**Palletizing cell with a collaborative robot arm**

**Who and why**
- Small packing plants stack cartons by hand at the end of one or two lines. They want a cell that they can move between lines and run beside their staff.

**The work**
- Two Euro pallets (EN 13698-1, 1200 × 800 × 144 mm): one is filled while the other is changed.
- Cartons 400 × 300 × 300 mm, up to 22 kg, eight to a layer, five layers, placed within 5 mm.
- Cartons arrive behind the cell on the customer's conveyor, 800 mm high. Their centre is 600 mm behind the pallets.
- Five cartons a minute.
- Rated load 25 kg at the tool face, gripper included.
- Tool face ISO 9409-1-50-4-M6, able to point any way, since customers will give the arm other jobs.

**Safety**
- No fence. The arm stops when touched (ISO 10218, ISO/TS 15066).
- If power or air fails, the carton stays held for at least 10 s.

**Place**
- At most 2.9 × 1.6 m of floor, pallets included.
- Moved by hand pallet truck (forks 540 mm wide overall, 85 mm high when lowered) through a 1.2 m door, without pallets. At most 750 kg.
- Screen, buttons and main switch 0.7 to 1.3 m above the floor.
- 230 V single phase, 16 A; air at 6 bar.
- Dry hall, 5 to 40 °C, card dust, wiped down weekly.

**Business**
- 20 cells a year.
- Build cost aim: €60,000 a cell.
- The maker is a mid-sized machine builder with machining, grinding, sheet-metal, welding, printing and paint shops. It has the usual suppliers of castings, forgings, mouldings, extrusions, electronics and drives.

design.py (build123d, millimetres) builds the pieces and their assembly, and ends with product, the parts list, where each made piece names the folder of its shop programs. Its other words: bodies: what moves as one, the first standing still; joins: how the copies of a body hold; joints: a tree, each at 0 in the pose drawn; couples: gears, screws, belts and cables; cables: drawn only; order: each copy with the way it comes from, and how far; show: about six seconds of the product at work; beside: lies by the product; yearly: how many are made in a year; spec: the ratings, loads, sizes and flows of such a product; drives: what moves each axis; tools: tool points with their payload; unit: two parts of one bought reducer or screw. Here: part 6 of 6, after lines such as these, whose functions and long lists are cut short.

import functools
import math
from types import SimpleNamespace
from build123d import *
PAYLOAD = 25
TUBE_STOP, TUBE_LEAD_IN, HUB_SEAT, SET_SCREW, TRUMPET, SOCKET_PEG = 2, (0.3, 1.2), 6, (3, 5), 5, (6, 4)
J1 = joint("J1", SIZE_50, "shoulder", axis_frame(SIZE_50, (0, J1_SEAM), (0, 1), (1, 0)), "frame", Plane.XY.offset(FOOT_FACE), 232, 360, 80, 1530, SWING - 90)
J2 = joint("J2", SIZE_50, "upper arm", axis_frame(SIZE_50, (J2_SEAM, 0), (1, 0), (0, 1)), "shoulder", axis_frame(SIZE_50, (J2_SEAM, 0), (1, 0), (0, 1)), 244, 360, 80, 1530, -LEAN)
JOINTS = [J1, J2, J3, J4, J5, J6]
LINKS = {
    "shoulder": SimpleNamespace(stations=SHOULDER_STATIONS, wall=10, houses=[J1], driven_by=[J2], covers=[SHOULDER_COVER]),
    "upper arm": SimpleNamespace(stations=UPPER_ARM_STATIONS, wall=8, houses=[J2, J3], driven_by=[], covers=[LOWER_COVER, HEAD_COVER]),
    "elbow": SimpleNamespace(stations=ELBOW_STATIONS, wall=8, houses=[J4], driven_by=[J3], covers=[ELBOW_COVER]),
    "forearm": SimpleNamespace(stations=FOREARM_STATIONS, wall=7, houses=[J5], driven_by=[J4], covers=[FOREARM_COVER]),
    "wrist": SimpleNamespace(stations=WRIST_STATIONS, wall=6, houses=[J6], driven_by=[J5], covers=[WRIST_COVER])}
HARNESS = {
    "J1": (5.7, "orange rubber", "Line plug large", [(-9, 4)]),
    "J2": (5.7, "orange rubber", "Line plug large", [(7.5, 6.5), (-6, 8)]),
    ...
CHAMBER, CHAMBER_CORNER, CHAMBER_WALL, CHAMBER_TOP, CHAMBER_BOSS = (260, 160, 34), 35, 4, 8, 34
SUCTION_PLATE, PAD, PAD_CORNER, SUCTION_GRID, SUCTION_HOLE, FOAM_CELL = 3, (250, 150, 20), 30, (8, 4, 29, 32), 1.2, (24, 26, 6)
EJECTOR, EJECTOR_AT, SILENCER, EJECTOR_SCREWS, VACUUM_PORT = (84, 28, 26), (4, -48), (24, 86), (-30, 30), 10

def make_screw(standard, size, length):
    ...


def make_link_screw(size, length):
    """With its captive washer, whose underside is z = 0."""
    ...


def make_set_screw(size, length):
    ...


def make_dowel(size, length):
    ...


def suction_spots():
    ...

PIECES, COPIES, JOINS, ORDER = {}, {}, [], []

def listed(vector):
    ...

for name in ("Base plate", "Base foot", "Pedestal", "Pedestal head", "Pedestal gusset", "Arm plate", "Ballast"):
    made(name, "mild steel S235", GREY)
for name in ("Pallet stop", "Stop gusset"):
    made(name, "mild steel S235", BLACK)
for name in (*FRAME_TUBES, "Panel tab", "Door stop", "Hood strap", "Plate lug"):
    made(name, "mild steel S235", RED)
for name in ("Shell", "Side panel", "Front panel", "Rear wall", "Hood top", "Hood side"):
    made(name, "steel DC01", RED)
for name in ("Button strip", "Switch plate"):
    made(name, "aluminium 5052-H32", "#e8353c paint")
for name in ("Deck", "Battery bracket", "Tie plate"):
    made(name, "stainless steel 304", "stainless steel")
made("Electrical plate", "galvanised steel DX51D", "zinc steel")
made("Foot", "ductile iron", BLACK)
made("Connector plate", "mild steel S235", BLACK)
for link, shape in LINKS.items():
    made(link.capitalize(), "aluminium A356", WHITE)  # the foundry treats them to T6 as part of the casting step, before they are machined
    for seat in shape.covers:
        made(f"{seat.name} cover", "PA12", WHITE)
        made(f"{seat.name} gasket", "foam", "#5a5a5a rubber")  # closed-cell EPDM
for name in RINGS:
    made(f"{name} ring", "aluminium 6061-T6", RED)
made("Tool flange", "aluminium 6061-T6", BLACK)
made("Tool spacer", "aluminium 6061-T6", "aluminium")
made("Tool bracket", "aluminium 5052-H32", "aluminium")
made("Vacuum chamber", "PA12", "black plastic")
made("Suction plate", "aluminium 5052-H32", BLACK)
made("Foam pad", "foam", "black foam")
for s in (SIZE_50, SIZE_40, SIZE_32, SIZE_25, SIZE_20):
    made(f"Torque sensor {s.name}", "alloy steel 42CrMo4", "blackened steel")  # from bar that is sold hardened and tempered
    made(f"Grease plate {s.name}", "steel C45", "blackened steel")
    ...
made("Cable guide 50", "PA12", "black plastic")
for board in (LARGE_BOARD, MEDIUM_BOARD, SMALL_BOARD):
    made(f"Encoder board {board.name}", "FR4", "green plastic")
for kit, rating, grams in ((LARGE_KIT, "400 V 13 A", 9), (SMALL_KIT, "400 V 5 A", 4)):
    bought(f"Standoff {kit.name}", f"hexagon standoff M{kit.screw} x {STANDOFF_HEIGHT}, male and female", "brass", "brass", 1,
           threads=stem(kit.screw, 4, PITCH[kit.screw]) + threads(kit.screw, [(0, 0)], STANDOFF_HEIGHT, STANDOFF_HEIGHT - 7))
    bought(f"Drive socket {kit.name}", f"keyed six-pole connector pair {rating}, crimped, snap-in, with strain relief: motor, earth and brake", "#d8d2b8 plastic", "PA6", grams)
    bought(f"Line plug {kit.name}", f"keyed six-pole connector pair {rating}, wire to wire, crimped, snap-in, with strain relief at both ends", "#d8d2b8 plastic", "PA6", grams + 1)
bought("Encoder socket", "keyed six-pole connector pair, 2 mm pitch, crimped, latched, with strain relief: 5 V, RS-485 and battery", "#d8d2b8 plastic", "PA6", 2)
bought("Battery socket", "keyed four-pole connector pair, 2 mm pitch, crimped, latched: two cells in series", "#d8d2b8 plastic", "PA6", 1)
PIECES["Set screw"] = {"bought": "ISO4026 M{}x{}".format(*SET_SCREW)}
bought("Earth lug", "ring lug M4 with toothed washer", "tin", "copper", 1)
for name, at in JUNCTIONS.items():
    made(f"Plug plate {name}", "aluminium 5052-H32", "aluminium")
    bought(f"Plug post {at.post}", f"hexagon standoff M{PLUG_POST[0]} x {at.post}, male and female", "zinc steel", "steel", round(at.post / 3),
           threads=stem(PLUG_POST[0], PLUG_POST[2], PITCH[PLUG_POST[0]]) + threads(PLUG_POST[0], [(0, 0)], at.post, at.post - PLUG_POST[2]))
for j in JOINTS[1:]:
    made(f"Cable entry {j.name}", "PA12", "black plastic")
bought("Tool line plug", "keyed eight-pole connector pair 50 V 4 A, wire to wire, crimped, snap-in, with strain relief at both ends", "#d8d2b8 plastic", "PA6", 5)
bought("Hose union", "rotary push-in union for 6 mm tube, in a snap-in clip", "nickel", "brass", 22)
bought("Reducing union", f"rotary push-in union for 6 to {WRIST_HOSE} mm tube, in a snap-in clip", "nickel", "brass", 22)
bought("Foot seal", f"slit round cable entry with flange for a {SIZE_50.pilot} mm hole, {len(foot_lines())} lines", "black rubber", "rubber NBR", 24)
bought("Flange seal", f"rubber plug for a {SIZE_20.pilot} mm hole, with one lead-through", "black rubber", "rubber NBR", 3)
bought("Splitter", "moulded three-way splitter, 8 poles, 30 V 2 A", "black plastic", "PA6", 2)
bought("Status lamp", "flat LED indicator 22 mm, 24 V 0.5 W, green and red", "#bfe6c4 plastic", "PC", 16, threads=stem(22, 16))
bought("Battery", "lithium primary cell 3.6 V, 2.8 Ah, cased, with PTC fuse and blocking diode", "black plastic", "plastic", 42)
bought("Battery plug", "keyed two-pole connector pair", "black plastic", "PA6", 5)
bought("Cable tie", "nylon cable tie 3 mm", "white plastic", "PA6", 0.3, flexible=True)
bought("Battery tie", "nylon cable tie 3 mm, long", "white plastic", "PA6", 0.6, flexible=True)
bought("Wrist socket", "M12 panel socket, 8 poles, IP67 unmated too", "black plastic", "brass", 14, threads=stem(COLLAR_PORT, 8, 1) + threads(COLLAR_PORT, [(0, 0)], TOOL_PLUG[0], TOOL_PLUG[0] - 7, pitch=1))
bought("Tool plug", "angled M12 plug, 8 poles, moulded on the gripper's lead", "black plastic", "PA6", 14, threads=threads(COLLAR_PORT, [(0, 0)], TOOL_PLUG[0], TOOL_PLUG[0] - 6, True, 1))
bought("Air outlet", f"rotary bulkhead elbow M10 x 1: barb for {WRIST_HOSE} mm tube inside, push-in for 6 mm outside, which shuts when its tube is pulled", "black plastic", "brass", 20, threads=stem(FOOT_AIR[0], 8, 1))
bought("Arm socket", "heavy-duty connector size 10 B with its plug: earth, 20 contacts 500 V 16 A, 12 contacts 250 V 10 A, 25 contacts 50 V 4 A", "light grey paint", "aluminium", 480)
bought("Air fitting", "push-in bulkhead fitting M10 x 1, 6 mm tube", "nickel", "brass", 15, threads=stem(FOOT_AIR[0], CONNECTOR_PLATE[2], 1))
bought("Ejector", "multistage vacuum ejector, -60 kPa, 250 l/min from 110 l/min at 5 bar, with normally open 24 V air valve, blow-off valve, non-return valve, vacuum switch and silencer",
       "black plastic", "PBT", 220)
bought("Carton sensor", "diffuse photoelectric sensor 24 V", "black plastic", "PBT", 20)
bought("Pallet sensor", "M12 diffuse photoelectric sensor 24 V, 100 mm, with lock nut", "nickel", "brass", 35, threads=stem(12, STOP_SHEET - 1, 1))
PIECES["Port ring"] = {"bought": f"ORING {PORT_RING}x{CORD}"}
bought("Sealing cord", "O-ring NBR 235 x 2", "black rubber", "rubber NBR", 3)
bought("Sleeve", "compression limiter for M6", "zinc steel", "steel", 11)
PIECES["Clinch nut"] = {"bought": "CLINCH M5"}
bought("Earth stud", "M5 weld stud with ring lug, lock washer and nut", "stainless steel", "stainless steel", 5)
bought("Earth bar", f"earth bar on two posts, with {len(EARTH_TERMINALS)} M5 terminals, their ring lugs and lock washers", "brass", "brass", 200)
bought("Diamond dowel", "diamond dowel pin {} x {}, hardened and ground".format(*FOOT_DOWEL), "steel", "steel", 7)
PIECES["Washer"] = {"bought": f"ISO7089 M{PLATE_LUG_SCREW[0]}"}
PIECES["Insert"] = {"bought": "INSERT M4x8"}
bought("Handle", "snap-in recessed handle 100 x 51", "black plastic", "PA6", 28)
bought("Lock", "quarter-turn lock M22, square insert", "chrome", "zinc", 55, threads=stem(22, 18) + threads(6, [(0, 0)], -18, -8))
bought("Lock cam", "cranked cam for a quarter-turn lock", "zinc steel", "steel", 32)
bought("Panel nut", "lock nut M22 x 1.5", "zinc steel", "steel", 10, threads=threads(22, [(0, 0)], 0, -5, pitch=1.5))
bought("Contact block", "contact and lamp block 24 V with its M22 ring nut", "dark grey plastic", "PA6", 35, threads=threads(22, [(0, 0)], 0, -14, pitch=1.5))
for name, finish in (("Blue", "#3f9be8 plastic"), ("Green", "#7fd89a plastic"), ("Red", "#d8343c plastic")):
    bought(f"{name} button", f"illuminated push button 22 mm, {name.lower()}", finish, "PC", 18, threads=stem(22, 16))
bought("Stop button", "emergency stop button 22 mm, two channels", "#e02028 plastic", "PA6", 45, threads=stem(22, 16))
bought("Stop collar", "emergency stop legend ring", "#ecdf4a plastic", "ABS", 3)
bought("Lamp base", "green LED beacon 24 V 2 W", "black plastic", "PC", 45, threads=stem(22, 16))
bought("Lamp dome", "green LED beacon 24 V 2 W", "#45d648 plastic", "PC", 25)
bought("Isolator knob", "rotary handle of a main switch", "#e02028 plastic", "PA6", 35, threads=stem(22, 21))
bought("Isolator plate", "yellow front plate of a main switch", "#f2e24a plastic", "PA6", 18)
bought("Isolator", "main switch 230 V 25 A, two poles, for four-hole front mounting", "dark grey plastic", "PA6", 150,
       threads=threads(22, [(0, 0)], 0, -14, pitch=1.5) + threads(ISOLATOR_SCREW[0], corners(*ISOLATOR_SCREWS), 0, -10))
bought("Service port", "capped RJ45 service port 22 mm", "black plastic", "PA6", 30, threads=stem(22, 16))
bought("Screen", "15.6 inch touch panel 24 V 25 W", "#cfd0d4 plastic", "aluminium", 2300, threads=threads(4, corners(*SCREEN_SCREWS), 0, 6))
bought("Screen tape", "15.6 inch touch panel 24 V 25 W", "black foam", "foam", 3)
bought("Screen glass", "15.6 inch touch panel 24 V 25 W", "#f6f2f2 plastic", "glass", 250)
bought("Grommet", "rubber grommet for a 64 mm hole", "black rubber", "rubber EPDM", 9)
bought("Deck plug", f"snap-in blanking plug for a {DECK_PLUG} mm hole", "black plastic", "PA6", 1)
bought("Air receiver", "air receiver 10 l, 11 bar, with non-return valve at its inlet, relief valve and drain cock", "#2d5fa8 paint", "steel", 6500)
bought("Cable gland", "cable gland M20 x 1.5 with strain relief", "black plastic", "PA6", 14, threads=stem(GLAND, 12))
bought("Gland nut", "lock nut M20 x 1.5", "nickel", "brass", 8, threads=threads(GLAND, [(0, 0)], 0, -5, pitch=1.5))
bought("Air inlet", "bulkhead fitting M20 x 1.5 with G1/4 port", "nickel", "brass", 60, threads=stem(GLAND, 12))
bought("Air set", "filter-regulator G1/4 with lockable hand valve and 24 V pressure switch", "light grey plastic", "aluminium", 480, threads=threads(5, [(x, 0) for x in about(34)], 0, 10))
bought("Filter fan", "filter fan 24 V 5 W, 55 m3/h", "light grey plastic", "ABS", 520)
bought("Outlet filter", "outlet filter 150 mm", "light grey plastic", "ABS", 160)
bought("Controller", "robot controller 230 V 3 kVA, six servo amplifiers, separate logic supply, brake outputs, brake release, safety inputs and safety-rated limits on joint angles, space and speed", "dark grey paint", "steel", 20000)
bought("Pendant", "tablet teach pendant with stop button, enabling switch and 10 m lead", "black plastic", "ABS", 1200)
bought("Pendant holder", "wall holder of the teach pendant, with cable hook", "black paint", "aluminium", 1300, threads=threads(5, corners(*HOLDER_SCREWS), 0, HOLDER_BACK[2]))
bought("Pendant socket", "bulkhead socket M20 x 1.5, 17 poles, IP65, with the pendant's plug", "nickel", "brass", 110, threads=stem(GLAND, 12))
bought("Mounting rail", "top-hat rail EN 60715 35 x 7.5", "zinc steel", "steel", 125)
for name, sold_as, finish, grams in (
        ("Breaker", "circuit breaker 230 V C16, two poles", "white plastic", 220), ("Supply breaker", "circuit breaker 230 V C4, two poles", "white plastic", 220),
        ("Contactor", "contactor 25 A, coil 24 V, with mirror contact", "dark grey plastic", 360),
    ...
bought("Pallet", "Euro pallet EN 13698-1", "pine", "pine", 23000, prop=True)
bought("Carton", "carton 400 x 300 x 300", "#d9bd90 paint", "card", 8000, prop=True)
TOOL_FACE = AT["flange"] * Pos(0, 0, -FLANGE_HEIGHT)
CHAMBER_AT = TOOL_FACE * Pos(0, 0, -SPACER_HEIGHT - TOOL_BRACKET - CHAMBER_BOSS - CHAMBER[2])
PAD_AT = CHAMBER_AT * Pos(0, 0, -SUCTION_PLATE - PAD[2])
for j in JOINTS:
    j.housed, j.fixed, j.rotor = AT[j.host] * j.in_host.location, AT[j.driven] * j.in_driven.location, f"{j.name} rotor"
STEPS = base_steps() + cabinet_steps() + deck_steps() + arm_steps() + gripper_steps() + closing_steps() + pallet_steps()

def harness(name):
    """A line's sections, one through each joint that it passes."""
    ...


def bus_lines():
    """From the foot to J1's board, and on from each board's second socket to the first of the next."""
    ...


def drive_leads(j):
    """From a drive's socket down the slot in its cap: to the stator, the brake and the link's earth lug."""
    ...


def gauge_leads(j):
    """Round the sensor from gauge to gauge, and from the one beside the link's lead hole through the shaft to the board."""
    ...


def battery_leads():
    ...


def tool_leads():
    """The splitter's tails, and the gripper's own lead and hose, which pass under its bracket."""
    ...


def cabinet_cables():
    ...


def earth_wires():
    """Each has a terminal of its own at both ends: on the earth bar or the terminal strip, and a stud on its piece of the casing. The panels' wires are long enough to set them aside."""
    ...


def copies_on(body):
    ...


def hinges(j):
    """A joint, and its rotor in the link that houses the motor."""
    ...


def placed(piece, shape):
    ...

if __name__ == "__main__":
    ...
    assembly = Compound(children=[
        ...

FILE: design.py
        *placed("Button screw M4x8", make_screw("ISO7380", 4, 8)),  # Button screw M4x8
        *placed("Button screw M5x10", make_screw("ISO7380", 5, 10)),  # Button screw M5x10
        *placed("Button screw M5x8", make_screw("ISO7380", 5, 8)),  # Button screw M5x8
        *placed("Cap screw M10x16", make_screw("ISO4762", 10, 16)),  # Cap screw M10x16
        *placed("Cap screw M10x30", make_screw("ISO4762", 10, 30)),  # Cap screw M10x30
        *placed("Cap screw M12x40", make_screw("ISO4762", 12, 40)),  # Cap screw M12x40
        *placed("Cap screw M12x80", make_screw("ISO4762", 12, 80)),  # Cap screw M12x80
        *placed("Cap screw M2.5x16", make_screw("ISO4762", 2.5, 16)),  # Cap screw M2.5x16
        *placed("Cap screw M2.5x20", make_screw("ISO4762", 2.5, 20)),  # Cap screw M2.5x20
        *placed("Cap screw M3x16", make_screw("ISO4762", 3, 16)),  # Cap screw M3x16
        *placed("Cap screw M3x25", make_screw("ISO4762", 3, 25)),  # Cap screw M3x25
        *placed("Cap screw M4x10", make_screw("ISO4762", 4, 10)),  # Cap screw M4x10
        *placed("Cap screw M4x12", make_screw("ISO4762", 4, 12)),  # Cap screw M4x12
        *placed("Cap screw M4x25", make_screw("ISO4762", 4, 25)),  # Cap screw M4x25
        *placed("Cap screw M4x30", make_screw("ISO4762", 4, 30)),  # Cap screw M4x30
        *placed("Cap screw M4x8", make_screw("ISO4762", 4, 8)),  # Cap screw M4x8
        *placed("Cap screw M5x16", make_screw("ISO4762", 5, 16)),  # Cap screw M5x16
        *placed("Cap screw M5x35", make_screw("ISO4762", 5, 35)),  # Cap screw M5x35
        *placed("Cap screw M5x40", make_screw("ISO4762", 5, 40)),  # Cap screw M5x40
        *placed("Cap screw M5x8", make_screw("ISO4762", 5, 8)),  # Cap screw M5x8
        *placed("Cap screw M6x12", make_screw("ISO4762", 6, 12)),  # Cap screw M6x12
        *placed("Cap screw M6x16", make_screw("ISO4762", 6, 16)),  # Cap screw M6x16
        *placed("Cap screw M6x20", make_screw("ISO4762", 6, 20)),  # Cap screw M6x20
        *placed("Cap screw M6x40", make_screw("ISO4762", 6, 40)),  # Cap screw M6x40
        *placed("Cap screw M6x45", make_screw("ISO4762", 6, 45)),  # Cap screw M6x45
        *placed("Cap screw M6x60", make_screw("ISO4762", 6, 60)),  # Cap screw M6x60
        *placed("Cap screw M8x20", make_screw("ISO4762", 8, 20)),  # Cap screw M8x20
        *placed("Cap screw M8x25", make_screw("ISO4762", 8, 25)),  # Cap screw M8x25
        *placed("Cap screw M8x35", make_screw("ISO4762", 8, 35)),  # Cap screw M8x35
        *placed("Cap screw M8x50", make_screw("ISO4762", 8, 50)),  # Cap screw M8x50
        *placed("Cap screw M8x55", make_screw("ISO4762", 8, 55)),  # Cap screw M8x55
        *placed("Countersunk screw M4x10", make_screw("ISO10642", 4, 10)),  # Countersunk screw M4x10
        *placed("Countersunk screw M4x8", make_screw("ISO10642", 4, 8)),  # Countersunk screw M4x8
        *placed("Dowel 3x10", make_dowel(3, 10)),  # Dowel 3x10
        *placed("Dowel 4x12", make_dowel(4, 12)),  # Dowel 4x12
        *placed("Dowel 4x16", make_dowel(4, 16)),  # Dowel 4x16
        *placed("Dowel 5x14", make_dowel(5, 14)),  # Dowel 5x14
        *placed("Dowel 6x16", make_dowel(6, 16)),  # Dowel 6x16
        *placed("Dowel 8x20", make_dowel(8, 20)),  # Dowel 8x20
        *placed("Link screw M3x30", make_link_screw(3, 30)),  # Link screw M3x30
        *placed("Link screw M4x35", make_link_screw(4, 35)),  # Link screw M4x35
        *placed("Link screw M5x45", make_link_screw(5, 45)),  # Link screw M5x45
        *placed("Link screw M6x55", make_link_screw(6, 55)),  # Link screw M6x55
        *placed("Link screw M8x65", make_link_screw(8, 65)),  # Link screw M8x65
        *placed("Set screw", make_set_screw(*SET_SCREW)),  # Set screw
    ])

product = {
    "name": "Cobot palletizing cell",
    "yearly": 20,

    "pieces": PIECES,
    "bodies": {"frame": [], **{body: copies_on(body) for body in [*LINKS, "flange", *(j.rotor for j in JOINTS)]}},
    "joins": JOINS,
    # The ranges are the arm's own, and have no stops; the controller's safety-rated limits keep it off cabinet and pallets.
    "joints": [hinge for j in JOINTS for hinge in hinges(j)],
    "couples": [{"follows": j.rotor, "drive": j.name, "ratio": j.size.ratio * (1 if j in (J1, J2) else -1), "between": [j.generator, j.flexspline], "unit": True} for j in JOINTS],
    # At full reach, weight and payload ask 976, 346, 77 and 53 N m of J2 to J5; their brakes hold 1600, 800, 180 and 180, and the gears' friction adds to that.
    "drives": [{"joint": j.name, "by": [j.stator, j.magnets], "rated": j.rated, "peak": j.peak, "speed": j.speed, "brake": True} for j in JOINTS],
    "tools": [{"on": "Tool flange-1", "at": listed(TOOL_FACE.position), "payload_kg": PAYLOAD}],
    # Mains, 230 V 16 A: rear gland, isolator, breaker, two contactors in series, the controller's amplifiers.
    #   The supply breaker (4 A) lies before the contactors, and feeds the 24 V supply and the controller's logic, brake and tool supplies: these stay on through a stop.
    # Earth: from the gland to the earth bar; from there to base, shell, deck, side panels, rear wall and the terminal strip, and on to the electrical plate and the front panel.
    #   The hood has it by its four screws, the controller and the foot's connector from their cables,
    #   and each link from the earth core of the motor that it houses, by a lug on its web; the link screws bond the motor housing to that web.
    # 24 V 10 A, fused on the terminal strip: PLC 0.5 A, safety relay with both contactor coils 0.5 A, router 0.3 A, screen 1.1 A, fan 0.2 A;
    #   the PLC's inputs and outputs serve the green and the red button, both lamps, both pallet sensors and the air set's pressure switch.
    # Servo bus, 325 V in the controller: one amplifier and one 24 V brake output for each axis, through the thick robot cable and the arm socket (18 + 12 contacts) to the orange line of that joint.
    #   Each orange line has three phases, earth and the brake's pair. J1, J2: 6 A, 12 A peak; J3: 4.5 A, 9 A peak (1 mm2, cores of 1.9 mm);
    #   J4: 2 A, 4 A peak, J5: 1.6 A, 3.2 A peak, J6: 0.8 A, 2.2 A peak (0.25 mm2, cores of 1.2 mm); brakes 0.3 to 1 A.
    # The thin robot cable (16 contacts) has the green bus, the status lamp's line and the tool line. The bus has 5 V 1.2 A, RS-485 and the batteries' pair; it enters each board
    #   by one socket and leaves by the next. The batteries are plugged into J2's board, which puts them in series (7.2 V), so that all six boards keep their count;
    #   a board draws on them only when its 5 V fails. Each board reads both rings, by separate circuits, and the gauge bridges; the controller stops the arm if the rings disagree.
    # Tool line, 24 V 2 A from the controller: two cores of 0.5 mm2 (1.4 mm), which lose 0.8 V, and six of 0.25 mm2 (1 mm). With hose and gauge lead it fills 46 % of J6's throat.
    #   It ends in the three wrist sockets. The gripper's own lead is plugged into one, for the ejector's valves, the vacuum switch and the carton sensor, and its own hose into the air outlet.
    # The pendant is plugged into the rear wall, so the arm is taught with the cabinet shut.
    # The stop button opens both channels of the safety relay: the controller brakes the axes, then the contactors cut the drives. They close again only when the blue reset button is pressed
    #   and both mirror contacts are shut. With the drives cut, the other blue button, held down, lets the controller ease the brake of the axis that is chosen on the screen.
    # Air, 6 bar: air set, inlet, non-return valve, receiver, foot, flange, ejector (5.3 bar). No valve on this way needs current to stay open, so the carton stays held without power;
    #   if the air fails, the pressure switch has it set down, and the receiver's 25 l of free air above 3.5 bar run the ejector for 14 s.
    #   The harness has six sections, one through each joint, plugged together behind the covers. Only the foot's seal, the plugs and the splitter grip it, so J1 to J6 twist
    #   about 0.45, 1.2, 0.47, 0.8, 0.28 and 0.27 m of the lines that go on. At the end of a range that shears a core's skin by 1 % at most; an 8 mm robot cable at its rated 180 degrees a metre has 1.3 %.
    #   The hose turns in its unions. A section is drawn through its open tube on a cord, with its contacts crimped on and without the shells at that end, and is changed the same way.
    "cables": [*(section for name in HARNESS if name != "bus" for section in harness(name)), *bus_lines(), *(lead for j in JOINTS for lead in drive_leads(j) + gauge_leads(j)),
               *battery_leads(), *tool_leads(), *cabinet_cables(), *earth_wires()],
    "order": ORDER + STEPS,
    "beside": [f"Pallet-{k}" for k in (1, 2)] + [f"Carton-{k}" for k in range(2, 10)],
    "show": [{"move": {"J2": -53, "J3": -31.5, "J5": -84.5, "J6": 90}, "seconds": 1.6}, {"move": {"J2": 0, "J3": 0, "J5": 0}, "seconds": 1.3},
             {"move": {"J1": 90, "J4": 20, "J6": 0}, "seconds": 1.2, "steady": True}, {"move": {"J1": 180, "J4": 0, "J6": -90}, "seconds": 1.2, "steady": True},
             {"move": {"J2": -53, "J3": -31.5, "J5": -84.5}, "seconds": 1.4}],
    "spec": {"grams": 660000, "volts": 230, "watts": 3000,
             "flows": [{"of": "air", "bar": 0.6, "bore": 1,  # the vacuum: from a cell of the pad to the ejector
                        "in": listed((PAD_AT * Pos(*suction_spots()[0], PAD[2] / 2)).position), "out": listed((CHAMBER_AT * Pos(*EJECTOR_AT, CHAMBER[2] + 4)).position)}]},
}
